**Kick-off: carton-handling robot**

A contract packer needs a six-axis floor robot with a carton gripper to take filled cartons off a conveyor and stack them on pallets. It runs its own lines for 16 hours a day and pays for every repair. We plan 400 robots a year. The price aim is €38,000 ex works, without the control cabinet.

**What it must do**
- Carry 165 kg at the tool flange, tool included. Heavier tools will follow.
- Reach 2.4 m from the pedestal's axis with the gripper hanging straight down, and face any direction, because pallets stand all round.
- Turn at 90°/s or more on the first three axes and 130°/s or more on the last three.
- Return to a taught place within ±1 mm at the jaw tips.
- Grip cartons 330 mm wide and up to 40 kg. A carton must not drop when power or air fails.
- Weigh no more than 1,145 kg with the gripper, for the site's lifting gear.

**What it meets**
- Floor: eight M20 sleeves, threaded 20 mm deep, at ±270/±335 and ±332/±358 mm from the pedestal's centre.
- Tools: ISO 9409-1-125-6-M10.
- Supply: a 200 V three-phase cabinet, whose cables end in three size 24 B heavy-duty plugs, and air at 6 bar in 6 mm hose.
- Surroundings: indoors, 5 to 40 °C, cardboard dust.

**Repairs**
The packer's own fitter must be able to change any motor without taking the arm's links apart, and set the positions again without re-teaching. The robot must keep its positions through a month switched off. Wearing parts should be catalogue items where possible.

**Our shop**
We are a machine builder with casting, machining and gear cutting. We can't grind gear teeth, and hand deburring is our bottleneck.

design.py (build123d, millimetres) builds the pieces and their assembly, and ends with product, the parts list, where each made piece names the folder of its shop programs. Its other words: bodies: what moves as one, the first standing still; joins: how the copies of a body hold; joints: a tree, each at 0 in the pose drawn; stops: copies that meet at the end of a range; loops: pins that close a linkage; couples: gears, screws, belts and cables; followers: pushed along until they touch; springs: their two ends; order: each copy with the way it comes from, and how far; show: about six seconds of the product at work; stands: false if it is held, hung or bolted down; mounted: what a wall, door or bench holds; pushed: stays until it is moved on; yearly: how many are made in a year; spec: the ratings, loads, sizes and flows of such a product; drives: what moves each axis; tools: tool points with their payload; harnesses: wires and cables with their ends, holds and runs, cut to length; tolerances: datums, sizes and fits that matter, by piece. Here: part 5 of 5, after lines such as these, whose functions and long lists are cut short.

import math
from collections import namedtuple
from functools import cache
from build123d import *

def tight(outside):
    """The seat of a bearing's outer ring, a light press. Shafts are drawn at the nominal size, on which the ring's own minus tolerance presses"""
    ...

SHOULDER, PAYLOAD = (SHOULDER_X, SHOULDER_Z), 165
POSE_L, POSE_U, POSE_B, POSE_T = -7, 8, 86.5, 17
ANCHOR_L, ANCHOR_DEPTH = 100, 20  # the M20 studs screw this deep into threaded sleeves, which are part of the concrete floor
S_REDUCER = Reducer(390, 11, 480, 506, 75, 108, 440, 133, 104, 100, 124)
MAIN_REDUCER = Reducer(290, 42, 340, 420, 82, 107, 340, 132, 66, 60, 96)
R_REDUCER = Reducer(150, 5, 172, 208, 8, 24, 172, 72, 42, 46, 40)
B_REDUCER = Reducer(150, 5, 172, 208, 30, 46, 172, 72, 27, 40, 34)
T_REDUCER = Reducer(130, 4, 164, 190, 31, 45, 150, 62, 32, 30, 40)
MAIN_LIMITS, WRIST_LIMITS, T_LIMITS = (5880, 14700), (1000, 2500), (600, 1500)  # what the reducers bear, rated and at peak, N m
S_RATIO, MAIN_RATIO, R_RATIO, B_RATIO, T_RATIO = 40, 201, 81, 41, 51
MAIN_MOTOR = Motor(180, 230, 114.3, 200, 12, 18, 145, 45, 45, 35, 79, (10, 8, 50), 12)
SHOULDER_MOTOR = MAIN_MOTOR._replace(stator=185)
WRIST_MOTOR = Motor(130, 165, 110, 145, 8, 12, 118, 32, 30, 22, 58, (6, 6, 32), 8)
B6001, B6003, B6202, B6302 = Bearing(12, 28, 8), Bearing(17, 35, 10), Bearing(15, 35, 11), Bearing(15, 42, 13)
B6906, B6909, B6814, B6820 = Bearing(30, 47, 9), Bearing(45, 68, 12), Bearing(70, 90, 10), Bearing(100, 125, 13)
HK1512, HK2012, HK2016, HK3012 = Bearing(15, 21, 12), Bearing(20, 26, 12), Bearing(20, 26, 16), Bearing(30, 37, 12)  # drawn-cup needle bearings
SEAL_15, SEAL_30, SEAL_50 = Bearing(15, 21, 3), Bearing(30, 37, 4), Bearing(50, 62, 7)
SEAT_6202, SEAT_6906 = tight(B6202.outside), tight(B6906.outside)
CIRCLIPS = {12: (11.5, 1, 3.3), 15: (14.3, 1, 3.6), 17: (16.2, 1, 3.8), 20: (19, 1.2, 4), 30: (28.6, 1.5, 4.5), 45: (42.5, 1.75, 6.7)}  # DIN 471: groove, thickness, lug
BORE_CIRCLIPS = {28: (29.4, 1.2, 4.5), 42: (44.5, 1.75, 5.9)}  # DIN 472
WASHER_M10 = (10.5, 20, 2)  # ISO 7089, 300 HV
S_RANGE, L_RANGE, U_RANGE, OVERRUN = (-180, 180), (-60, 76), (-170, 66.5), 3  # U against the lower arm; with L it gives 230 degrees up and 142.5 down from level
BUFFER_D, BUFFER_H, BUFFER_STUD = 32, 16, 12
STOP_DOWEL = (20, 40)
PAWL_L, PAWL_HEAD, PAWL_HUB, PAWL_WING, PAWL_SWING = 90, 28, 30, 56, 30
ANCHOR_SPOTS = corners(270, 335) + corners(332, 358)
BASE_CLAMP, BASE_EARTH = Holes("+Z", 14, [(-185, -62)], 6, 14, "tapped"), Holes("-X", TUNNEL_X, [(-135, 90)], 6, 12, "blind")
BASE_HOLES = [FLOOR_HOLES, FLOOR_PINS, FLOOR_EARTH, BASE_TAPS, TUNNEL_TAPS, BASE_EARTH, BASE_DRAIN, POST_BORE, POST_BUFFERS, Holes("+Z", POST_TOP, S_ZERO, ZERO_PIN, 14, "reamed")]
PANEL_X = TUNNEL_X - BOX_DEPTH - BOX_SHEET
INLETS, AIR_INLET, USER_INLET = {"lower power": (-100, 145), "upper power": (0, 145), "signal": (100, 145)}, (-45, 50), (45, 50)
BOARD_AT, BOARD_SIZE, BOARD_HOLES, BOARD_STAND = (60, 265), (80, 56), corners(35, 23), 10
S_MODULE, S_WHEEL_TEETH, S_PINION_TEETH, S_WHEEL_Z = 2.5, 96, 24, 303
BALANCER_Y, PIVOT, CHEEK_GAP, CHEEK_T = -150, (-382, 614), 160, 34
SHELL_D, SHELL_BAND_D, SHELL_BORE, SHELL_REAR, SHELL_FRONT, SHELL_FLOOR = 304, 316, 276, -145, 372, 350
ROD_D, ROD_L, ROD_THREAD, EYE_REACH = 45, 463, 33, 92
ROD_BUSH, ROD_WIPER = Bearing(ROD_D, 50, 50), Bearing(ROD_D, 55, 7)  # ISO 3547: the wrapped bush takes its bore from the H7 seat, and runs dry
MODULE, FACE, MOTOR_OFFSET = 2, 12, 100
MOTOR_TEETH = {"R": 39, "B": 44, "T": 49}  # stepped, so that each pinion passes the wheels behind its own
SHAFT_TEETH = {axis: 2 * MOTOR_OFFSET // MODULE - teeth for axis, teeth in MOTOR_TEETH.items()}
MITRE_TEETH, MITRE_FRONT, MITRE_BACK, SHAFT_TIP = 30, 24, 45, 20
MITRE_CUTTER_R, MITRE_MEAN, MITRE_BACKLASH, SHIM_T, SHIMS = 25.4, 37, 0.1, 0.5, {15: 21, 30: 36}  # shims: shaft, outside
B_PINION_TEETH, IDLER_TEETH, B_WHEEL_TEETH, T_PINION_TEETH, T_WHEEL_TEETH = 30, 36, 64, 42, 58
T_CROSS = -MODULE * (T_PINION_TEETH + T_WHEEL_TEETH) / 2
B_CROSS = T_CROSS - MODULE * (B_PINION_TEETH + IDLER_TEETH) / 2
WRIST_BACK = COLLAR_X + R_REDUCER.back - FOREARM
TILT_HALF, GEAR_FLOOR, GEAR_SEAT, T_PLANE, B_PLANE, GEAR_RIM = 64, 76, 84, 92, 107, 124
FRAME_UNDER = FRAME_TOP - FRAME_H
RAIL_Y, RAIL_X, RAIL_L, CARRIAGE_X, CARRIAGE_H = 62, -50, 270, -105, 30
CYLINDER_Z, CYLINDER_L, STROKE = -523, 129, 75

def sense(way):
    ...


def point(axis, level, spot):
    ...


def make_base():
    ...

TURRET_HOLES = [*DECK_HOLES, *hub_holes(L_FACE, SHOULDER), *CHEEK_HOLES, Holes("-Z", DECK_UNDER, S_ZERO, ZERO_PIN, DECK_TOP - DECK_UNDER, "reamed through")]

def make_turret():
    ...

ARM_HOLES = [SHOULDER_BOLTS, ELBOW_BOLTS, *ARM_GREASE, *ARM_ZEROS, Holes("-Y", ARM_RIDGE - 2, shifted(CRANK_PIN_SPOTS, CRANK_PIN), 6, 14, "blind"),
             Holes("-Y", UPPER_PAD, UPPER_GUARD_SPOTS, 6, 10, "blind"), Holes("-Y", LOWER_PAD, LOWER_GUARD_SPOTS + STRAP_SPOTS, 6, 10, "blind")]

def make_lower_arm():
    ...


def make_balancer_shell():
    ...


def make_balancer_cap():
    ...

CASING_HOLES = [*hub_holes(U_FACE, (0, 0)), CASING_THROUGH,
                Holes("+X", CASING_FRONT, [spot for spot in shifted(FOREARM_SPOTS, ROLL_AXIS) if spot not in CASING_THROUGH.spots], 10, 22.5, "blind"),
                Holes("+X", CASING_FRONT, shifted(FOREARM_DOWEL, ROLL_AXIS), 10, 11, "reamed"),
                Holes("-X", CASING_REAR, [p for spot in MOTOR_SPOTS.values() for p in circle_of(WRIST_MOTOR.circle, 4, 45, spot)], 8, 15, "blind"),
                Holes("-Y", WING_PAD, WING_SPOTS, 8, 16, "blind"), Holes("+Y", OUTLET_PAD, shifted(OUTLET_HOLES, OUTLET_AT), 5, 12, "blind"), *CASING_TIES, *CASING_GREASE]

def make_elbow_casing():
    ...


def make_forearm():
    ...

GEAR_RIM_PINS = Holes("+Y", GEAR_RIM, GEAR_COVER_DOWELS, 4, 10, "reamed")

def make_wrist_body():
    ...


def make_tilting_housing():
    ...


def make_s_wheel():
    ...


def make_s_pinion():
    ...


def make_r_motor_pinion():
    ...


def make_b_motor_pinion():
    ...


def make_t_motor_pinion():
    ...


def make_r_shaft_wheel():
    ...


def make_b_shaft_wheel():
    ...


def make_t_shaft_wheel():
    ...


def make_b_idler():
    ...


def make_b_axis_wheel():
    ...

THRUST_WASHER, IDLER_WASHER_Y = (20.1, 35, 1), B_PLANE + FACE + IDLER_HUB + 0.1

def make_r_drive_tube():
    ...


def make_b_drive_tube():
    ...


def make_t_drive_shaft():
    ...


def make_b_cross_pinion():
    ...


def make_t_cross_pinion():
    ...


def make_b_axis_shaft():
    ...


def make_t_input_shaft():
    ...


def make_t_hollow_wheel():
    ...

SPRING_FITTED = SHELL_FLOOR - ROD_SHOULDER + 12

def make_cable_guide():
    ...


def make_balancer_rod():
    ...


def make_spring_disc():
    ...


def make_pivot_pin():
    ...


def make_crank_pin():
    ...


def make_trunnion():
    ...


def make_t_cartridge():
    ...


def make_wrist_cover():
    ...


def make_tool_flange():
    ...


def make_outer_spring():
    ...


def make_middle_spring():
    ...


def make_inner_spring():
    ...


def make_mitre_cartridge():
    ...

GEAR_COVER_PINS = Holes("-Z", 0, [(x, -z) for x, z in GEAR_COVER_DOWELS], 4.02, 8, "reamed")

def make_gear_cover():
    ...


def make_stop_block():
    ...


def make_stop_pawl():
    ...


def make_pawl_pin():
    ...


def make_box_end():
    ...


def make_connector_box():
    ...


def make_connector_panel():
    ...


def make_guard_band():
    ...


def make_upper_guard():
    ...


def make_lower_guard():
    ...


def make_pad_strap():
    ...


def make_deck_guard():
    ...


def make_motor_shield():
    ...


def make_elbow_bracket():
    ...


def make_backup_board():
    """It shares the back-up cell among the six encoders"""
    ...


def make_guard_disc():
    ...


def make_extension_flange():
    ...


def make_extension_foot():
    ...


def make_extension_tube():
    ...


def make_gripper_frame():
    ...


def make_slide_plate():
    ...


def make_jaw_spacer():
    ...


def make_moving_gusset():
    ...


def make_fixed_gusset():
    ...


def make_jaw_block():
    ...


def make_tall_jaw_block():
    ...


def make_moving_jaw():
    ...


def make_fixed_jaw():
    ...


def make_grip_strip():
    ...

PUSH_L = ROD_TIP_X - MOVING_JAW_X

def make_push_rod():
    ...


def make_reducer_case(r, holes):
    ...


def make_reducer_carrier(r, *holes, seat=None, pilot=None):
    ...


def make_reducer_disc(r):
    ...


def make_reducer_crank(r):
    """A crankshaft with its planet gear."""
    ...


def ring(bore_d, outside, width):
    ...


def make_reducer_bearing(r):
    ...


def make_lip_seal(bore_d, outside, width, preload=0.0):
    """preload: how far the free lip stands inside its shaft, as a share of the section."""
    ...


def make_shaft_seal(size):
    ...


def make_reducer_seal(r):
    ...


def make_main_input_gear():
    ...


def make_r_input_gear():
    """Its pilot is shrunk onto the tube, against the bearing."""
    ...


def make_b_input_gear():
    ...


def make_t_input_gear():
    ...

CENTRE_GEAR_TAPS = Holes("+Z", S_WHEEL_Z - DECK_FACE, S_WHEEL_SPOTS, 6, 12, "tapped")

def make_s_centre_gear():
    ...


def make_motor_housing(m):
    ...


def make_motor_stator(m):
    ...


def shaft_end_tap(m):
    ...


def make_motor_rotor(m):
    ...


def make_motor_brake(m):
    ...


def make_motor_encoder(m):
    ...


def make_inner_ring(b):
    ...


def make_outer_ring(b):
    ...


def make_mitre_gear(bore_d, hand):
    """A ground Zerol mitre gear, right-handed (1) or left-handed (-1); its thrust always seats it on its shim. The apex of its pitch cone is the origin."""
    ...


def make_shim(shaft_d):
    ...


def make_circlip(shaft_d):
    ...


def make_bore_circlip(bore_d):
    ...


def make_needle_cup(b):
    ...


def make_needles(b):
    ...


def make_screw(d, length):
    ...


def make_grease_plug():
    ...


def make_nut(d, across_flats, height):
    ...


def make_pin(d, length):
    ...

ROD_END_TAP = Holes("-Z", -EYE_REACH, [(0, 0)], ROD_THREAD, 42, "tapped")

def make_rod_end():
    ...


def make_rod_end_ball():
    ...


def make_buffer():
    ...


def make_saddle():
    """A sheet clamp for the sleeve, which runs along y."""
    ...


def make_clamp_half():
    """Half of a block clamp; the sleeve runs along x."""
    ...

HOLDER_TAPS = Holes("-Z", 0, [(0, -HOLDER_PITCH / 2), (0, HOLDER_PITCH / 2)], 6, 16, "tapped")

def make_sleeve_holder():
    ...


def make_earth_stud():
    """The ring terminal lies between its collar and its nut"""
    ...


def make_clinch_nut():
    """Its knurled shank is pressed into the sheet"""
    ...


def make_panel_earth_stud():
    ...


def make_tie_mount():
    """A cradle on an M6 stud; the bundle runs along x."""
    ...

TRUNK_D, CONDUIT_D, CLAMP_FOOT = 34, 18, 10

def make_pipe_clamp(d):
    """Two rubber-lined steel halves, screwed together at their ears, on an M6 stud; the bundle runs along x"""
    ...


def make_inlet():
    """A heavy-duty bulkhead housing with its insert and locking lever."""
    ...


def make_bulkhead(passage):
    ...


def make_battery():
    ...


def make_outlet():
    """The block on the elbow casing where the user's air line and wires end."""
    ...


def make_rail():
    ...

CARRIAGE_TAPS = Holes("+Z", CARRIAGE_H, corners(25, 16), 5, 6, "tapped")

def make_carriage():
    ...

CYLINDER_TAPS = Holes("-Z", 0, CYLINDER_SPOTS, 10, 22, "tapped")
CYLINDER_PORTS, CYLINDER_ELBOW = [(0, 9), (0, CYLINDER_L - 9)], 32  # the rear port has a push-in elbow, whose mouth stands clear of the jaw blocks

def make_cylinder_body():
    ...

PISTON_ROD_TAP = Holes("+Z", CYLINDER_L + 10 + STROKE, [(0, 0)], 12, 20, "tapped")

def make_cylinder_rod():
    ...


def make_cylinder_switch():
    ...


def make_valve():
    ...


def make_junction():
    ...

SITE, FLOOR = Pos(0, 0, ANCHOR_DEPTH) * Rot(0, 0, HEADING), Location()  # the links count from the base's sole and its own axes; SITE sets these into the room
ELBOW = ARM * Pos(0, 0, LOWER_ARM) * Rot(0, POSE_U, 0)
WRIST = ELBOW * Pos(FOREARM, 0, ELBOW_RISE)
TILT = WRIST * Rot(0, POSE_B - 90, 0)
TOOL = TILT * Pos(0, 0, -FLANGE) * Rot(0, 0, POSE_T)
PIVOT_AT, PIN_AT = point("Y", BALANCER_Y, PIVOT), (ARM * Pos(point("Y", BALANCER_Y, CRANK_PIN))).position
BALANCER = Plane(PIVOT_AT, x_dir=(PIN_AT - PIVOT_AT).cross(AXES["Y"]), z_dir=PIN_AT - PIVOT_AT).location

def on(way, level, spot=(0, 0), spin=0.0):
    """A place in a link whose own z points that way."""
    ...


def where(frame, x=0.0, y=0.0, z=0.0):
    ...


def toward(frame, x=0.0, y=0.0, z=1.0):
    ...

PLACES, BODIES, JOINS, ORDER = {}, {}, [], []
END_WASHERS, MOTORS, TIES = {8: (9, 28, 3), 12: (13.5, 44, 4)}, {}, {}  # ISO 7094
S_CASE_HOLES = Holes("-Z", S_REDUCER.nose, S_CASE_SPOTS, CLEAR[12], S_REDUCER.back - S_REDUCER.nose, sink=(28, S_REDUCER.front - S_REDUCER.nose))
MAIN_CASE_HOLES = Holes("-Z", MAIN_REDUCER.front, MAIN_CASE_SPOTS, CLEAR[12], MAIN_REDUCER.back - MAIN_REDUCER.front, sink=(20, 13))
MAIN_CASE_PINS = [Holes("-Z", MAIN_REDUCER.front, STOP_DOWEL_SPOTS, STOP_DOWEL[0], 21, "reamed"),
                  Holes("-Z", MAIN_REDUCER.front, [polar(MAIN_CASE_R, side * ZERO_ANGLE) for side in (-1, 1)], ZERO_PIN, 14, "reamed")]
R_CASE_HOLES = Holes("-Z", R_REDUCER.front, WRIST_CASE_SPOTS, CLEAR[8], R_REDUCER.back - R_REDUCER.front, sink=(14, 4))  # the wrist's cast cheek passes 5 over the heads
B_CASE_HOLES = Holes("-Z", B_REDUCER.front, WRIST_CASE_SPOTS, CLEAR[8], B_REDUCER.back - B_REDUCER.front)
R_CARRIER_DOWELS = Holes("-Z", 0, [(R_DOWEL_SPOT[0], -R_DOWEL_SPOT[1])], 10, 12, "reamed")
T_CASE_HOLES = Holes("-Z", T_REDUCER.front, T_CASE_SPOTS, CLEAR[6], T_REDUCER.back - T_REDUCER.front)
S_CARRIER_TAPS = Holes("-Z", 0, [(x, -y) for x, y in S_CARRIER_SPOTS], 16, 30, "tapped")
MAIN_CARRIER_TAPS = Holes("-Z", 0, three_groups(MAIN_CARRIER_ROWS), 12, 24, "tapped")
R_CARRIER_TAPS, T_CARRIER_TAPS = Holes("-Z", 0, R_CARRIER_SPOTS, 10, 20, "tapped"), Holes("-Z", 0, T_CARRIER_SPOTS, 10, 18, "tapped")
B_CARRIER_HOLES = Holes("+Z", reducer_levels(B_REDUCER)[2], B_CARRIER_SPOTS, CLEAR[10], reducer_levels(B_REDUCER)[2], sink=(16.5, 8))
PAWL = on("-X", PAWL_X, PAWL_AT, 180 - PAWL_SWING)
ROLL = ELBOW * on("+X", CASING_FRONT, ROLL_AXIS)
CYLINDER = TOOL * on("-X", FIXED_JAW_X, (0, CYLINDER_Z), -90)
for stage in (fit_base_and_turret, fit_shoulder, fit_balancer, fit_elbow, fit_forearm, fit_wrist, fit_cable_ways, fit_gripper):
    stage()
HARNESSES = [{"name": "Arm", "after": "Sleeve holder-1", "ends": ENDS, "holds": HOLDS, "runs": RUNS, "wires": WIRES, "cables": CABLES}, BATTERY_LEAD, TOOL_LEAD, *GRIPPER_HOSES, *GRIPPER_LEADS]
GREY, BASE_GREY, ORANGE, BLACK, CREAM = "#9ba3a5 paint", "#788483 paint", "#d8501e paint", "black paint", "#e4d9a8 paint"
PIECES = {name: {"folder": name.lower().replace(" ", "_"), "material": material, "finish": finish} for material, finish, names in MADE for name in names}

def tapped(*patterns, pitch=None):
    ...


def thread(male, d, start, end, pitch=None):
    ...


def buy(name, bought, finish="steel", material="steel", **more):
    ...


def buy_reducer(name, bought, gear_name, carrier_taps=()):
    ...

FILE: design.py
def buy_motor(name, m, bought, grams):
    for (part, finish), mass in zip((("housing", BLACK), ("stator", "copper"), ("brake", BLACK), ("encoder", "black plastic"), ("rotor", "steel")), grams):
        buy(f"{name} {part}", bought, finish, grams=mass, threads=tapped(shaft_end_tap(m)) if part == "rotor" else [])


buy_reducer("S reducer", f"hollow cycloidal reducer size 400, ratio {S_RATIO}, 3920 N m rated, 9800 N m peak", "S centre gear", [S_CARRIER_TAPS])
buy_reducer("Main reducer", f"cycloidal reducer size 600, ratio {MAIN_RATIO}, {MAIN_LIMITS[0]} N m rated, {MAIN_LIMITS[1]} N m peak", "Main input gear", [MAIN_CARRIER_TAPS])
buy_reducer("R reducer", f"hollow cycloidal reducer size 100, ratio {R_RATIO}, 1000 N m rated, 2500 N m peak", "R input gear", [R_CARRIER_TAPS])
buy_reducer("B reducer", f"through-bolted cycloidal reducer size 100, ratio {B_RATIO}, 1000 N m rated, 2500 N m peak", "B input gear")
buy_reducer("T reducer", f"cycloidal reducer size 60, ratio {T_RATIO}, 600 N m rated, 1500 N m peak", "T input gear", [T_CARRIER_TAPS])
buy_motor("Main motor", MAIN_MOTOR, "AC servomotor 200 V 4.4 kW, 28.4 N m rated, 71 N m peak, 4000 rpm at most, with 24 V spring brake and absolute encoder", (4800, 8600, 3900, 500, 6200))
buy_motor("Shoulder motor", SHOULDER_MOTOR, "AC servomotor 200 V 5.5 kW, 35 N m rated, 87.6 N m peak, 4000 rpm at most, with 24 V spring brake and absolute encoder",
          (5600, 11500, 3900, 500, 8000))
buy_motor("Wrist motor", WRIST_MOTOR, "AC servomotor 200 V 1.8 kW, 11.5 N m rated, 28.7 N m peak, 4000 rpm at most, with 24 V spring brake and absolute encoder", (2200, 3900, 1700, 300, 2400))
for size, sizes in ((6001, B6001), (6003, B6003), (6202, B6202), (6302, B6302), (6906, B6906), ("6906-2RS", B6906), (6909, B6909), (6814, B6814), (6820, B6820)):
    for part in ("inner", "outer"):
        buy(f"Bearing {size} {part} ring", f"BEARING {size}" if size in (6001, 6003, 6202) else "deep groove ball bearing {}, {} x {} x {}".format(size, *sizes))
PIECES["S reducer case"]["finish"] = BASE_GREY
PIECES["S centre gear"]["threads"] = tapped(CENTRE_GEAR_TAPS)
for size, grams in ((HK1512, 11), (HK2012, 14), (HK2016, 19), (HK3012, 23)):
    for part in ("cup", "needles"):
        buy(f"Needle bearing {size.bore}{size.width} {part}", "caged needle roller bearing in a drawn cup, {} x {} x {}".format(*size), grams=grams / 2)
for size in (SEAL_15, SEAL_30, SEAL_50):
    buy(f"Seal {size.bore}", "rotary shaft seal {} x {} x {}, nbr".format(*size), "black rubber", "rubber NBR")
for size, (_, thick, _) in BORE_CIRCLIPS.items():
    buy(f"Bore circlip {size}", f"bore circlip DIN 472 {size} x {thick}", "blackened steel", "spring steel", flexible=True)
for name, hand, size in (("Mitre gear 15", "right", 15), ("Mitre gear 15 left", "left", 15), ("Mitre gear 30", "left", 30)):
    buy(name, f"Zerol mitre gear, module {MODULE}, {MITRE_TEETH} teeth, {hand} hand, case-hardened with ground teeth, splined bore {size}")
for size, outside in SHIMS.items():
    buy(f"Shim {size}", f"shim ring {size} x {outside} x {SHIM_T}, steel")
for size, (_, thick, _) in CIRCLIPS.items():
    buy(f"Circlip {size}", f"shaft circlip DIN 471 {size} x {thick}", "blackened steel", "spring steel", flexible=True)
for size in END_WASHERS:
    buy(f"End washer M{size}", f"extra large washer ISO 7094 M{size}")
for name in PLACES:
    if name.startswith("Screw"):
        PIECES[name] = {"bought": name.replace("Screw", "ISO4762"), "finish": "zinc steel"}
buy("Thrust washer", "hardened thrust washer AS 2035, 20 x 35 x 1")
buy("Washer M10", "ISO7089 M10", "zinc steel")
buy("Seal 100", "rotary shaft seal 100 x 120 x 12, type A, nbr", "black rubber", "rubber NBR")
buy("Seal 80", "rotary shaft seal 80 x 100 x 10, type A, nbr", "black rubber", "rubber NBR")
buy("Seal 70", "rotary shaft seal 70 x 90 x 10, type A, nbr", "black rubber", "rubber NBR")
buy("Sealing cap", "rubber-covered bore sealing cap 32 x 5", "black rubber", "rubber NBR")
buy("Grease plug", "collared screw plug M10 x 6 with hexagon socket and sealant-coated thread", GREY, threads=thread(True, 10, 0, -6))
buy("Dowel 4x16", "ISO2338 4x16")
buy("Dowel 10x20", "ISO2338 10x20")
buy("Dowel 10x30", "ISO2338 10x30")
buy("Dowel 20x40", "hardened dowel pin {} m6 x {}, steel, ISO 8734".format(*STOP_DOWEL))
buy("Anchor stud", f"anchor stud M20 x {ANCHOR_L}, class 8.8, DIN 976", "zinc steel", threads=thread(True, 20, 0, ANCHOR_L))
buy("Anchor washer", "plain washer 21 x 37 x 3", "zinc steel")
buy("Anchor nut", "hexagon nut M20, class 8", "zinc steel", threads=thread(False, 20, 0, 18))
buy("Pivot bush", "wrapped plain bush 50 x 55 x 20, steel-backed PTFE", "bronze")
buy("Rod bush", "wrapped plain bush {} x {} x {}, steel-backed PTFE".format(*ROD_BUSH), "bronze")
buy("Rod wiper", "rod wiper seal {} x {} x {}, nbr".format(*ROD_WIPER), "black rubber", "rubber NBR")
buy("Rod nut", "hexagon nut M33 x 2, class 10, with a locking patch", threads=thread(False, ROD_THREAD, 0, 26, 2))
buy("Rod end", "rod end with plain bearing, bore 40, M33 x 2, 100 kN", threads=tapped(ROD_END_TAP, pitch=2))
buy("Rod end ball", PIECES["Rod end"]["bought"])
buy("Stop buffer", f"polyurethane stop buffer {BUFFER_D} x {BUFFER_H} on an M8 stud", "black rubber", "polyurethane", grams=30, threads=thread(True, 8, 0, -BUFFER_STUD))
buy("Saddle clamp", "saddle clamp for 48 mm conduit", "zinc steel")
buy("Block clamp half", "pipe clamp half DIN 3015 for 48 mm", "black plastic", "PP")
buy("Sleeve holder", "conduit holder with hinged lid for 48 mm", "black plastic", "PA6", threads=tapped(HOLDER_TAPS))
buy("Earth stud", "earth stud M6 with collar, toothed washer and nut", "brass", "brass", threads=thread(True, 6, 0, -9))
buy("Panel earth stud", "self-clinching earth stud M5 with knurled shank, toothed washer and nut", "zinc steel")
buy("Clinch nut", "self-clinching nut M4 with knurled shank, for 2.5 sheet", "zinc steel", threads=thread(False, 4, -2.2, 2))
buy("Nut M4", "ISO4032 M4", "zinc steel")
buy("Tie mount", "cable tie cradle on an M6 stud", "black plastic", "PA6", threads=thread(True, 6, 0, -8))
for name, size, grams in (("Trunk clamp", TRUNK_D, 70), ("Conduit clamp", CONDUIT_D, 45)):
    buy(name, f"two-part rubber-lined steel pipe clamp for {size} mm, on an M6 stud", "zinc steel", grams=grams, threads=thread(True, 6, 0, -8))
buy("Inlet", "heavy-duty bulkhead connector, size 24 B, frame with six crimp modules, 690 V", "aluminium", "aluminium", grams=380)
buy("Air inlet", "bulkhead push-in air fitting M16 x 1.5 for 6 mm hose", "brass", "brass", threads=thread(True, 16, 0, -14, 1.5))
buy("User socket", "M12 panel socket, 8 pins, with leads", "nickel", "brass", threads=thread(True, 16, 0, -14, 1.5))
buy("Panel nut", "panel nut M16 x 1.5", "nickel", "brass", threads=thread(False, 16, 0, 4, 1.5))
buy("Standoff", f"STANDOFF M3x{BOARD_STAND}")
buy("Battery", "lithium back-up pack 3.6 V 4 Ah in a screw-on case, with fuse and leads", "black plastic", "ABS", grams=50)
buy("User outlet", "outlet block with a push-in air coupling and an M12 socket", BLACK, "aluminium")
buy("Rail", "profile rail 20 x 270 with long caged-ball carriage, 28 kN, 560 N m in pitch", grams=600)
buy("Carriage", PIECES["Rail"]["bought"], grams=390, threads=tapped(CARRIAGE_TAPS))
buy("Cylinder body", "compact air cylinder 80 x 75, inside thread M12, with push-in flow controls", "aluminium", "aluminium", grams=1800, threads=tapped(CYLINDER_TAPS))
buy("Cylinder rod", PIECES["Cylinder body"]["bought"], "chrome", "stainless steel", grams=480, threads=tapped(PISTON_ROD_TAP))
buy("Cylinder switch", "magnetic cylinder switch 24 V with groove clip and lead", "black plastic", "PA6")
buy("Valve", "pneumatic solenoid valve 5/3, G1/8, 24 V DC, closed middle, with push-in fittings (non-return at the supply) and silencers", "dark grey plastic", "aluminium", grams=220)
buy("Junction box", "sensor and actuator junction box with an M12 plug", "black plastic", "PA6", grams=70)

# threads that the machines cut in made pieces
for name, patterns in {"Base": [*BASE_HOLES, BASE_CLAMP], "Turret": TURRET_HOLES, "Lower arm": ARM_HOLES, "Elbow casing": CASING_HOLES}.items():
    PIECES[name]["threads"] = tapped(*[h for h in patterns if h.kind in ("blind", "tapped")])
PIECES["Balancer rod"]["threads"] = thread(True, ROD_THREAD, -4, -62, 2) + thread(True, ROD_THREAD, ROD_L + 4, ROD_L + 38, 2)
PIECES["Push rod"]["threads"] = thread(True, 12, PUSH_L + 4, PUSH_L + 17)


# ================================================================ joints and drives
def hinge(name, parent, moves, place, ends=None):
    return {"name": name, "type": "hinge", "on": parent, "moves": moves, "at": where(place), "axis": toward(place), **({"range": ends} if ends else {})}


def spinning(body, parent, place):
    return hinge(body, parent, body, place)


def couple(follows, drive, ratio, follower, driver, **more):
    return {"follows": follows, "drive": drive, "ratio": ratio, "between": [follower, driver], **more}


def drive(axis, ratio, motor_torques, efficiency, speed, limits=(math.inf, math.inf), **more):
    _, _, parts = MOTORS[axis]
    rated, peak = (min(round(torque * ratio * efficiency, -1), limit) for torque, limit in zip(motor_torques, limits))
    return {"joint": axis, "by": [parts[1], parts[4]], "rated": rated, "peak": peak, "speed": speed, "brake": True, **more}


FIRST_STAGE = {axis: SHAFT_TEETH[axis] / MOTOR_TEETH[axis] for axis in "RBT"}
MAIN_TORQUES, SHOULDER_TORQUES, WRIST_TORQUES = (28.4, 71), (35, 87.6), (11.5, 28.7)
JOINTS = [hinge("S", "base", "turret", on("+Z", 240), list(S_RANGE)),
          hinge("L", "turret", "lower arm", on("+Y", 0, SHOULDER), [limit - POSE_L for limit in L_RANGE]),
          hinge("U", "lower arm", "forearm", ELBOW * on("+Y", -140), [limit - POSE_U for limit in U_RANGE]),
          hinge("R", "forearm", "wrist", WRIST * on("+X", WRIST_BACK - 20), [-360, 360]),
          hinge("B", "wrist", "hand", WRIST * on("+Y", 0), [-130 - POSE_B, 130 - POSE_B]),
          hinge("T", "hand", "flange", TOOL * on("-Z", 40), [POSE_T - 360, POSE_T + 360]),
          {"name": "jaw", "type": "slide", "on": "flange", "moves": "jaw", "at": where(TOOL, CARRIAGE_X, 0, FRAME_UNDER), "axis": toward(TOOL, 1, 0, 0), "range": [0, STROKE]},
          hinge("pawl", "base", "stop pawl", PAWL, [0, 2 * PAWL_SWING]),
          hinge("balancer swing", "turret", "balancer", on("+Y", BALANCER_Y, PIVOT)),
          {"name": "balancer stroke", "type": "slide", "on": "balancer", "moves": "balancer rod", "at": where(BALANCER, z=300), "axis": toward(BALANCER), "range": [-1, 236]},
          spinning("S centre gear", "turret", on("+Z", S_WHEEL_Z)),
          *[spinning(f"{axis} rotor", "turret" if axis in "SL" else "forearm", place) for axis, (_, place, _) in MOTORS.items()],
          *[spinning(body, "forearm", ROLL) for body in ("R tube", "B tube", "T shaft")],
          *[spinning(body, "wrist", WRIST * on("+Y", GEAR_SEAT, (x, 0))) for body, x in (("B axis", 0), ("B idler", T_CROSS), ("B cross", B_CROSS), ("T hollow", 0), ("T cross", T_CROSS))],
          spinning("T input", "hand", TILT * on("-Z", -80))]
# The wrist is a differential: the B tube and the T shaft also turn one for one with R, and the T hollow shaft with B; each couple gives its own axis's share only
COUPLES = [couple("S centre gear", "S", -S_RATIO, "S centre gear-1", "S reducer carrier-1", unit=True),
           couple("S rotor", "S centre gear", S_WHEEL_TEETH / S_PINION_TEETH, "S pinion-1", "S wheel-1"),
           couple("L rotor", "L", -MAIN_RATIO, "Main input gear-1", "Main reducer crank-1", unit=True),
           couple("U rotor", "U", MAIN_RATIO, "Main input gear-2", "Main reducer crank-4", unit=True),
           couple("R tube", "R", R_RATIO, "R input gear-1", "R reducer crank-1", unit=True),
           couple("B axis", "B", B_RATIO, "B input gear-1", "B reducer crank-1", unit=True),
           couple("B idler", "B axis", -B_WHEEL_TEETH / IDLER_TEETH, "B idler-1", "B axis wheel-1"),
           couple("B cross", "B idler", -IDLER_TEETH / B_PINION_TEETH, "B cross pinion-1", "B idler-1"),
           couple("B tube", "B cross", 1, "Mitre gear 30-1", "Mitre gear 15-2"),
           couple("T input", "T", T_RATIO, "T input gear-1", "T reducer crank-1", unit=True),
           couple("T hollow", "T input", -1, "Mitre gear 30-2", "Mitre gear 15-3"),
           couple("T cross", "T hollow", -T_WHEEL_TEETH / T_PINION_TEETH, "T cross pinion-1", "T hollow wheel-1"),
           couple("T shaft", "T cross", 1, "Mitre gear 15 left-1", "Mitre gear 15-1"),
           *[couple(f"{axis} rotor", shaft_body, -FIRST_STAGE[axis], f"{axis} motor pinion-1", f"{axis} shaft wheel-1") for axis, shaft_body in zip("RBT", ("R tube", "B tube", "T shaft"))]]
DRIVES = [drive("S", S_RATIO * S_WHEEL_TEETH / S_PINION_TEETH, MAIN_TORQUES, 0.83, 110),
          drive("L", MAIN_RATIO, SHOULDER_TORQUES, 0.85, 110, MAIN_LIMITS),  # the balancer adds up to 6600 N m
          drive("U", MAIN_RATIO, SHOULDER_TORQUES, 0.85, 110, MAIN_LIMITS),
          drive("R", R_RATIO * FIRST_STAGE["R"], WRIST_TORQUES, 0.8, 175, WRIST_LIMITS),
          drive("B", B_RATIO * FIRST_STAGE["B"] * B_WHEEL_TEETH / B_PINION_TEETH, WRIST_TORQUES, 0.75, 150, WRIST_LIMITS, **{"with": "R"}),
          drive("T", T_RATIO * FIRST_STAGE["T"] * T_WHEEL_TEETH / T_PINION_TEETH, WRIST_TORQUES, 0.72, 240, T_LIMITS, **{"with": "B"}),  # its motor turns with R as well
          {"joint": "jaw", "by": ["Cylinder body-1", "Cylinder rod-1"], "rated": 2350, "peak": 2820, "speed": 200}]  # pull at 5 and 6 bar


def close_places(h, band):
    return [{"at": list(point(h.way, h.level - sense(h.way) * h.depth / 2, spot)), "size": "H7", "position": band} for spot in h.spots]


# the gear cover carries three bearings; its dowel holes and those of the wrist body are each reamed in one set-up with the seats
TOLERANCES = {"Wrist body": {"general": "ISO 2768-mK", "datums": [[-200, GEAR_RIM, 0], [35.02, GEAR_FLOOR - 4, 0]], "features": close_places(GEAR_RIM_PINS, 0.045)},
              "Gear cover": {"general": "ISO 2768-mK", "datums": [[-200, 0, 0], [B6001.outside / 2, 0, 4]], "features": close_places(GEAR_COVER_PINS, 0.035)}}


def copies(name, piece):
    return [place * piece for place in PLACES[name]]


if __name__ == "__main__":
    assembly = Compound(children=[
        *copies("Base", make_base()),  # Base
        *copies("Anchor stud", make_pin(20, ANCHOR_L)),  # Anchor stud
        *copies("Anchor washer", ring(21, 37, 3)),  # Anchor washer
        *copies("Anchor nut", make_nut(20, 30, 18)),  # Anchor nut
        *copies("Tie mount", make_tie_mount()),  # Tie mount
        *copies("Trunk clamp", make_pipe_clamp(TRUNK_D)),  # Trunk clamp
        *copies("Conduit clamp", make_pipe_clamp(CONDUIT_D)),  # Conduit clamp
        *copies("Seal 80", make_lip_seal(80, 100.3, 10, 0.05)),  # Seal 80
        *copies("S reducer case", make_reducer_case(S_REDUCER, [S_CASE_HOLES])),  # S reducer case
        *copies("S reducer seal", make_reducer_seal(S_REDUCER)),  # S reducer seal
        *copies("S reducer main bearing", make_reducer_bearing(S_REDUCER)),  # S reducer main bearing
        *copies("S reducer carrier", make_reducer_carrier(S_REDUCER, S_CARRIER_TAPS, seat=(tight(B6820.outside), B6820.width))),  # S reducer carrier
        *copies("S reducer disc", make_reducer_disc(S_REDUCER)),  # S reducer disc
        *copies("S reducer crank", make_reducer_crank(S_REDUCER)),  # S reducer crank
        *copies("Bearing 6820 outer ring", make_outer_ring(B6820)),  # Bearing 6820 outer ring
        *copies("Bearing 6820 inner ring", make_inner_ring(B6820)),  # Bearing 6820 inner ring
        *copies("S centre gear", make_s_centre_gear()),  # S centre gear
        *copies("S wheel", make_s_wheel()),  # S wheel
        *copies("Turret", make_turret()),  # Turret
        *copies("Seal 100", make_lip_seal(100, 120.3, 12, 0.05)),  # Seal 100
        *copies("Cable guide", make_cable_guide()),  # Cable guide
        *copies("Grease plug", make_grease_plug()),  # Grease plug
        *copies("Main motor housing", make_motor_housing(MAIN_MOTOR)),  # Main motor housing
        *copies("Main motor stator", make_motor_stator(MAIN_MOTOR)),  # Main motor stator
        *copies("Main motor brake", make_motor_brake(MAIN_MOTOR)),  # Main motor brake
        *copies("Main motor encoder", make_motor_encoder(MAIN_MOTOR)),  # Main motor encoder
        *copies("Main motor rotor", make_motor_rotor(MAIN_MOTOR)),  # Main motor rotor
        *copies("S pinion", make_s_pinion()),  # S pinion
        *copies("End washer M12", ring(*END_WASHERS[12])),  # End washer M12
        *copies("Main reducer case", make_reducer_case(MAIN_REDUCER, [MAIN_CASE_HOLES, *MAIN_CASE_PINS])),  # Main reducer case

        *copies("Main reducer seal", make_reducer_seal(MAIN_REDUCER)),  # Main reducer seal
        *copies("Main reducer main bearing", make_reducer_bearing(MAIN_REDUCER)),  # Main reducer main bearing
        *copies("Main reducer carrier", make_reducer_carrier(MAIN_REDUCER, MAIN_CARRIER_TAPS)),  # Main reducer carrier
        *copies("Main reducer disc", make_reducer_disc(MAIN_REDUCER)),  # Main reducer disc
        *copies("Main reducer crank", make_reducer_crank(MAIN_REDUCER)),  # Main reducer crank
        *copies("Lower arm", make_lower_arm()),  # Lower arm
        *copies("Shoulder motor housing", make_motor_housing(SHOULDER_MOTOR)),  # Shoulder motor housing
        *copies("Shoulder motor stator", make_motor_stator(SHOULDER_MOTOR)),  # Shoulder motor stator
        *copies("Shoulder motor brake", make_motor_brake(SHOULDER_MOTOR)),  # Shoulder motor brake
        *copies("Shoulder motor encoder", make_motor_encoder(SHOULDER_MOTOR)),  # Shoulder motor encoder
        *copies("Shoulder motor rotor", make_motor_rotor(SHOULDER_MOTOR)),  # Shoulder motor rotor
        *copies("Main input gear", make_main_input_gear()),  # Main input gear
        *copies("Balancer shell", make_balancer_shell()),  # Balancer shell
        *copies("Rod bush", ring(ROD_BUSH.bore, ROD_BUSH.outside + 0.08, ROD_BUSH.width)),  # Rod bush
        *copies("Rod wiper", make_shaft_seal(ROD_WIPER)),  # Rod wiper
        *copies("Pivot bush", ring(50, 55.08, 20)),  # Pivot bush
        *copies("Outer spring", make_outer_spring()),  # Outer spring
        *copies("Middle spring", make_middle_spring()),  # Middle spring
        *copies("Inner spring", make_inner_spring()),  # Inner spring
        *copies("Balancer rod", make_balancer_rod()),  # Balancer rod
        *copies("Spring disc", make_spring_disc()),  # Spring disc
        *copies("Rod nut", make_nut(ROD_THREAD, 50, 26)),  # Rod nut
        *copies("Balancer cap", make_balancer_cap()),  # Balancer cap
        *copies("Rod end", make_rod_end()),  # Rod end
        *copies("Rod end ball", make_rod_end_ball()),  # Rod end ball
        *copies("Pivot pin", make_pivot_pin()),  # Pivot pin
        *copies("Crank pin", make_crank_pin()),  # Crank pin
        *copies("Elbow casing", make_elbow_casing()),  # Elbow casing
        *copies("Stop buffer", make_buffer()),  # Stop buffer
        *copies("Dowel 20x40", make_pin(*STOP_DOWEL)),  # Dowel 20x40
        *copies("Stop block", make_stop_block()),  # Stop block
        *copies("Stop pawl", make_stop_pawl()),  # Stop pawl
        *copies("Pawl pin", make_pawl_pin()),  # Pawl pin
        *copies("Forearm", make_forearm()),  # Forearm
        *copies("Bearing 6909 outer ring", make_outer_ring(B6909)),  # Bearing 6909 outer ring
        *copies("Bearing 6909 inner ring", make_inner_ring(B6909)),  # Bearing 6909 inner ring
        *copies("R drive tube", make_r_drive_tube()),  # R drive tube
        *copies("Seal 50", make_shaft_seal(SEAL_50)),  # Seal 50
        *copies("Seal 30", make_shaft_seal(SEAL_30)),  # Seal 30
        *copies("Seal 15", make_shaft_seal(SEAL_15)),  # Seal 15
        *copies("Washer M10", ring(*WASHER_M10)),  # Washer M10
        *copies("Dowel 10x20", make_pin(10, 20)),  # Dowel 10x20
        *copies("R shaft wheel", make_r_shaft_wheel()),  # R shaft wheel
        *copies("Circlip 45", make_circlip(45)),  # Circlip 45
        *copies("R input gear", make_r_input_gear()),  # R input gear
        *copies("R reducer case", make_reducer_case(R_REDUCER, [R_CASE_HOLES])),  # R reducer case
        *copies("R reducer seal", make_reducer_seal(R_REDUCER)),  # R reducer seal
        *copies("R reducer main bearing", make_reducer_bearing(R_REDUCER)),  # R reducer main bearing
        *copies("R reducer carrier", make_reducer_carrier(R_REDUCER, R_CARRIER_TAPS, R_CARRIER_DOWELS, seat=(SEAT_6906, 13))),  # R reducer carrier
        *copies("R reducer disc", make_reducer_disc(R_REDUCER)),  # R reducer disc
        *copies("R reducer crank", make_reducer_crank(R_REDUCER)),  # R reducer crank
        *copies("B drive tube", make_b_drive_tube()),  # B drive tube
        *copies("Needle bearing 1512 cup", make_needle_cup(HK1512)),  # Needle bearing 1512 cup
        *copies("Needle bearing 1512 needles", make_needles(HK1512)),  # Needle bearing 1512 needles
        *copies("Needle bearing 2012 cup", make_needle_cup(HK2012)),  # Needle bearing 2012 cup
        *copies("Needle bearing 2012 needles", make_needles(HK2012)),  # Needle bearing 2012 needles
        *copies("Needle bearing 2016 cup", make_needle_cup(HK2016)),  # Needle bearing 2016 cup
        *copies("Needle bearing 2016 needles", make_needles(HK2016)),  # Needle bearing 2016 needles
        *copies("Needle bearing 3012 cup", make_needle_cup(HK3012)),  # Needle bearing 3012 cup
        *copies("Needle bearing 3012 needles", make_needles(HK3012)),  # Needle bearing 3012 needles
        *copies("B shaft wheel", make_b_shaft_wheel()),  # B shaft wheel
        *copies("Circlip 30", make_circlip(30)),  # Circlip 30
        *copies("Bearing 6906 outer ring", make_outer_ring(B6906)),  # Bearing 6906 outer ring
        *copies("Bearing 6906 inner ring", make_inner_ring(B6906)),  # Bearing 6906 inner ring
        *copies("Mitre gear 30", make_mitre_gear(30, -1)),  # Mitre gear 30
        *copies("Shim 30", make_shim(30)),  # Shim 30
        *copies("T drive shaft", make_t_drive_shaft()),  # T drive shaft
        *copies("Circlip 12", make_circlip(12)),  # Circlip 12
        *copies("Circlip 15", make_circlip(15)),  # Circlip 15
        *copies("Circlip 17", make_circlip(17)),  # Circlip 17
        *copies("Circlip 20", make_circlip(20)),  # Circlip 20
        *copies("Bore circlip 28", make_bore_circlip(28)),  # Bore circlip 28
        *copies("Bore circlip 42", make_bore_circlip(42)),  # Bore circlip 42
        *copies("T shaft wheel", make_t_shaft_wheel()),  # T shaft wheel
        *copies("Mitre gear 15", make_mitre_gear(15, 1)),  # Mitre gear 15
        *copies("Mitre gear 15 left", make_mitre_gear(15, -1)),  # Mitre gear 15 left
        *copies("Shim 15", make_shim(15)),  # Shim 15
        *copies("Bearing 6906-2RS outer ring", make_outer_ring(B6906)),  # Bearing 6906-2RS outer ring
        *copies("Bearing 6906-2RS inner ring", make_inner_ring(B6906)),  # Bearing 6906-2RS inner ring
        *copies("Bearing 6001 outer ring", make_outer_ring(B6001)),  # Bearing 6001 outer ring
        *copies("Bearing 6001 inner ring", make_inner_ring(B6001)),  # Bearing 6001 inner ring
        *copies("Bearing 6003 outer ring", make_outer_ring(B6003)),  # Bearing 6003 outer ring
        *copies("Bearing 6003 inner ring", make_inner_ring(B6003)),  # Bearing 6003 inner ring
        *copies("Bearing 6202 outer ring", make_outer_ring(B6202)),  # Bearing 6202 outer ring
        *copies("Bearing 6202 inner ring", make_inner_ring(B6202)),  # Bearing 6202 inner ring
        *copies("Bearing 6302 outer ring", make_outer_ring(B6302)),  # Bearing 6302 outer ring
        *copies("Bearing 6302 inner ring", make_inner_ring(B6302)),  # Bearing 6302 inner ring
        *copies("Sealing cap", ring(0, 32.3, 5)),  # Sealing cap
        *copies("Wrist motor housing", make_motor_housing(WRIST_MOTOR)),  # Wrist motor housing
        *copies("Wrist motor stator", make_motor_stator(WRIST_MOTOR)),  # Wrist motor stator
        *copies("Wrist motor brake", make_motor_brake(WRIST_MOTOR)),  # Wrist motor brake
        *copies("Wrist motor encoder", make_motor_encoder(WRIST_MOTOR)),  # Wrist motor encoder
        *copies("Wrist motor rotor", make_motor_rotor(WRIST_MOTOR)),  # Wrist motor rotor
        *copies("R motor pinion", make_r_motor_pinion()),  # R motor pinion
        *copies("End washer M8", ring(*END_WASHERS[8])),  # End washer M8
        *copies("B motor pinion", make_b_motor_pinion()),  # B motor pinion
        *copies("T motor pinion", make_t_motor_pinion()),  # T motor pinion
        *copies("Wrist body", make_wrist_body()),  # Wrist body
        *copies("Dowel 4x16", make_pin(4, 16)),  # Dowel 4x16
        *copies("Mitre cartridge", make_mitre_cartridge()),  # Mitre cartridge
        *copies("Thrust washer", ring(*THRUST_WASHER)),  # Thrust washer
        *copies("Tilting housing", make_tilting_housing()),  # Tilting housing
        *copies("T cartridge", make_t_cartridge()),  # T cartridge
        *copies("T input shaft", make_t_input_shaft()),  # T input shaft
        *copies("T input gear", make_t_input_gear()),  # T input gear
        *copies("T reducer case", make_reducer_case(T_REDUCER, [T_CASE_HOLES])),  # T reducer case
        *copies("T reducer seal", make_reducer_seal(T_REDUCER)),  # T reducer seal
        *copies("T reducer main bearing", make_reducer_bearing(T_REDUCER)),  # T reducer main bearing
        *copies("T reducer carrier", make_reducer_carrier(T_REDUCER, T_CARRIER_TAPS)),  # T reducer carrier
        *copies("T reducer disc", make_reducer_disc(T_REDUCER)),  # T reducer disc
        *copies("T reducer crank", make_reducer_crank(T_REDUCER)),  # T reducer crank
        *copies("Tool flange", make_tool_flange()),  # Tool flange
        *copies("Bearing 6814 outer ring", make_outer_ring(B6814)),  # Bearing 6814 outer ring
        *copies("Bearing 6814 inner ring", make_inner_ring(B6814)),  # Bearing 6814 inner ring
        *copies("Seal 70", make_lip_seal(70, 90.3, 10, 0.05)),  # Seal 70
        *copies("B reducer case", make_reducer_case(B_REDUCER, [B_CASE_HOLES])),  # B reducer case
        *copies("B reducer seal", make_reducer_seal(B_REDUCER)),  # B reducer seal
        *copies("B reducer main bearing", make_reducer_bearing(B_REDUCER)),  # B reducer main bearing
        *copies("B reducer carrier", make_reducer_carrier(B_REDUCER, B_CARRIER_HOLES, pilot=B6003.outside)),  # B reducer carrier
        *copies("B reducer disc", make_reducer_disc(B_REDUCER)),  # B reducer disc
        *copies("B reducer crank", make_reducer_crank(B_REDUCER)),  # B reducer crank
        *copies("Trunnion", make_trunnion()),  # Trunnion
        *copies("T hollow wheel", make_t_hollow_wheel()),  # T hollow wheel
        *copies("B axis shaft", make_b_axis_shaft()),  # B axis shaft
        *copies("B input gear", make_b_input_gear()),  # B input gear
        *copies("T cross pinion", make_t_cross_pinion()),  # T cross pinion
        *copies("B idler", make_b_idler()),  # B idler
        *copies("B cross pinion", make_b_cross_pinion()),  # B cross pinion
        *copies("B axis wheel", make_b_axis_wheel()),  # B axis wheel
        *copies("Gear cover", make_gear_cover()),  # Gear cover
        *copies("Wrist cover", make_wrist_cover()),  # Wrist cover
        *copies("Connector box", make_connector_box()),  # Connector box
        *copies("Box end", make_box_end()),  # Box end
        *copies("Clinch nut", make_clinch_nut()),  # Clinch nut
        *copies("Earth stud", make_earth_stud()),  # Earth stud
        *copies("Lower guard", make_lower_guard()),  # Lower guard
        *copies("Guard band", make_guard_band()),  # Guard band
        *copies("Upper guard", make_upper_guard()),  # Upper guard
        *copies("Pad strap", make_pad_strap()),  # Pad strap
        *copies("User outlet", make_outlet()),  # User outlet
        *copies("Motor shield", make_motor_shield()),  # Motor shield
        *copies("Elbow bracket", make_elbow_bracket()),  # Elbow bracket
        *copies("Sleeve holder", make_sleeve_holder()),  # Sleeve holder
        *copies("Block clamp half", make_clamp_half()),  # Block clamp half
        *copies("Deck guard", make_deck_guard()),  # Deck guard
        *copies("Saddle clamp", make_saddle()),  # Saddle clamp
        *copies("Connector panel", make_connector_panel()),  # Connector panel
        *copies("Standoff", ring(3, 4.2, BOARD_STAND)),  # Standoff
        *copies("Inlet", make_inlet()),  # Inlet
        *copies("Panel earth stud", make_panel_earth_stud()),  # Panel earth stud
        *copies("Air inlet", make_bulkhead(4)),  # Air inlet
        *copies("Panel nut", make_nut(16, 20, 4)),  # Panel nut
        *copies("User socket", make_bulkhead(10)),  # User socket
        *copies("Backup board", make_backup_board()),  # Backup board
        *copies("Battery", make_battery()),  # Battery
        *copies("Nut M4", make_nut(4, 7, 3.2)),  # Nut M4
        *copies("Dowel 10x30", make_pin(10, 30)),  # Dowel 10x30
        *copies("Guard disc", make_guard_disc()),  # Guard disc
        *copies("Extension flange", make_extension_flange()),  # Extension flange
        *copies("Extension foot", make_extension_foot()),  # Extension foot
        *copies("Extension tube", make_extension_tube()),  # Extension tube
        *copies("Gripper frame", make_gripper_frame()),  # Gripper frame
        *copies("Rail", make_rail()),  # Rail
        *copies("Carriage", make_carriage()),  # Carriage
        *copies("Slide plate", make_slide_plate()),  # Slide plate
        *copies("Moving gusset", make_moving_gusset()),  # Moving gusset
        *copies("Jaw block", make_jaw_block()),  # Jaw block
        *copies("Tall jaw block", make_tall_jaw_block()),  # Tall jaw block
        *copies("Jaw spacer", make_jaw_spacer()),  # Jaw spacer
        *copies("Fixed gusset", make_fixed_gusset()),  # Fixed gusset
        *copies("Fixed jaw", make_fixed_jaw()),  # Fixed jaw
        *copies("Cylinder body", make_cylinder_body()),  # Cylinder body
        *copies("Cylinder rod", make_cylinder_rod()),  # Cylinder rod
        *copies("Cylinder switch", make_cylinder_switch()),  # Cylinder switch
        *copies("Push rod", make_push_rod()),  # Push rod
        *copies("Moving jaw", make_moving_jaw()),  # Moving jaw
        *copies("Grip strip", make_grip_strip()),  # Grip strip
        *copies("Valve", make_valve()),  # Valve
        *copies("Junction box", make_junction()),  # Junction box
        *copies("Screw M3x6", make_screw(3, 6)),  # Screw M3x6
        *copies("Screw M4x6", make_screw(4, 6)),  # Screw M4x6
        *copies("Screw M4x8", make_screw(4, 8)),  # Screw M4x8
        *copies("Screw M4x10", make_screw(4, 10)),  # Screw M4x10
        *copies("Screw M4x35", make_screw(4, 35)),  # Screw M4x35
        *copies("Screw M5x12", make_screw(5, 12)),  # Screw M5x12
        *copies("Screw M5x16", make_screw(5, 16)),  # Screw M5x16
        *copies("Screw M5x20", make_screw(5, 20)),  # Screw M5x20
        *copies("Screw M5x35", make_screw(5, 35)),  # Screw M5x35
        *copies("Screw M6x12", make_screw(6, 12)),  # Screw M6x12
        *copies("Screw M6x16", make_screw(6, 16)),  # Screw M6x16
        *copies("Screw M6x20", make_screw(6, 20)),  # Screw M6x20
        *copies("Screw M6x25", make_screw(6, 25)),  # Screw M6x25
        *copies("Screw M6x75", make_screw(6, 75)),  # Screw M6x75
        *copies("Screw M6x80", make_screw(6, 80)),  # Screw M6x80
        *copies("Screw M8x16", make_screw(8, 16)),  # Screw M8x16
        *copies("Screw M8x20", make_screw(8, 20)),  # Screw M8x20
        *copies("Screw M8x25", make_screw(8, 25)),  # Screw M8x25
        *copies("Screw M8x30", make_screw(8, 30)),  # Screw M8x30
        *copies("Screw M8x35", make_screw(8, 35)),  # Screw M8x35
        *copies("Screw M8x45", make_screw(8, 45)),  # Screw M8x45
        *copies("Screw M10x25", make_screw(10, 25)),  # Screw M10x25
        *copies("Screw M10x30", make_screw(10, 30)),  # Screw M10x30
        *copies("Screw M10x40", make_screw(10, 40)),  # Screw M10x40
        *copies("Screw M10x70", make_screw(10, 70)),  # Screw M10x70
        *copies("Screw M12x25", make_screw(12, 25)),  # Screw M12x25
        *copies("Screw M12x70", make_screw(12, 70)),  # Screw M12x70
        *copies("Screw M12x35", make_screw(12, 35)),  # Screw M12x35
        *copies("Screw M12x45", make_screw(12, 45)),  # Screw M12x45
        *copies("Screw M12x55", make_screw(12, 55)),  # Screw M12x55
        *copies("Screw M12x150", make_screw(12, 150)),  # Screw M12x150
        *copies("Screw M16x70", make_screw(16, 70)),  # Screw M16x70
    ])

product = {
    "name": "Six-axis robot, 165 kg class, with carton gripper",
    "yearly": 400,
    "pieces": PIECES,
    "bodies": BODIES,
    "joins": JOINS,
    "joints": JOINTS,
    "couples": COUPLES,
    "drives": DRIVES,
    "loops": [{"between": ["balancer rod", "lower arm"], "at": where(FLOOR, *PIN_AT), "axis": toward(FLOOR, 0, 1, 0)}],  # the rod end's ball only ever turns about the pin
    "stops": [*[{"joint": "jaw", "at": limit, "between": ["Cylinder rod-1", "Cylinder body-1"]} for limit in (0, STROKE)],
              *[{"joint": "pawl", "at": 2 * PAWL_SWING * k, "between": ["Stop pawl-1", f"Stop buffer-{k + 1}"]} for k in (0, 1)]],
    "followers": [{"joint": "pawl", "between": ["Stop pawl-1", "Turret-1"], "pushed": True}],
    "springs": [{"copy": name, "from": ["balancer rod", where(BALANCER, z=SHELL_FLOOR - SPRING_FITTED)], "to": ["balancer", where(BALANCER, z=SHELL_FLOOR)]}
                for name in ("Outer spring-1", "Middle spring-1", "Inner spring-1")],
    "tools": [{"on": "Tool flange-1", "at": where(TOOL), "payload_kg": PAYLOAD}],
    "harnesses": HARNESSES,
    "tolerances": TOLERANCES,
    "order": ORDER,
    "show": [{"move": {"S": -30, "L": 45, "U": 8, "B": -50.5, "T": 40}, "seconds": 1.5},
             {"move": {"jaw": 60}, "seconds": 0.4},
             {"move": {"S": 10, "L": 5, "U": -20, "R": 35, "B": -25, "T": -40}, "seconds": 1.3},
             {"move": {"S": 70, "L": 35, "U": 5, "R": 0, "B": -37.5, "T": -90}, "seconds": 1.4},
             {"move": {"jaw": 0}, "seconds": 0.4},
             {"move": {"S": 0, "L": 0, "U": 0, "B": 0, "T": 0}, "seconds": 1.3}],
    "stands": False,
    "mounted": ["Base-1", *[f"Anchor stud-{k + 1}" for k in range(len(ANCHOR_SPOTS))]],
    "spec": {"grams": 1145000,
             "volts": 200, "mates": [["Tool flange-1", "PCD 125"]],
             "flows": [{"of": "air", "bar": 6, "in": where(FLOOR, PANEL_X - 18, *AIR_INLET), "out": where(CYLINDER, 0, 40, CYLINDER_PORTS[1][1]), "bore": 4}],  # with the closing coil on
             "loads": [{"on": "Tool flange-1", "newtons": round(PAYLOAD * 9.81), "way": [0, 0, -1], "at": where(TOOL)}]},
}
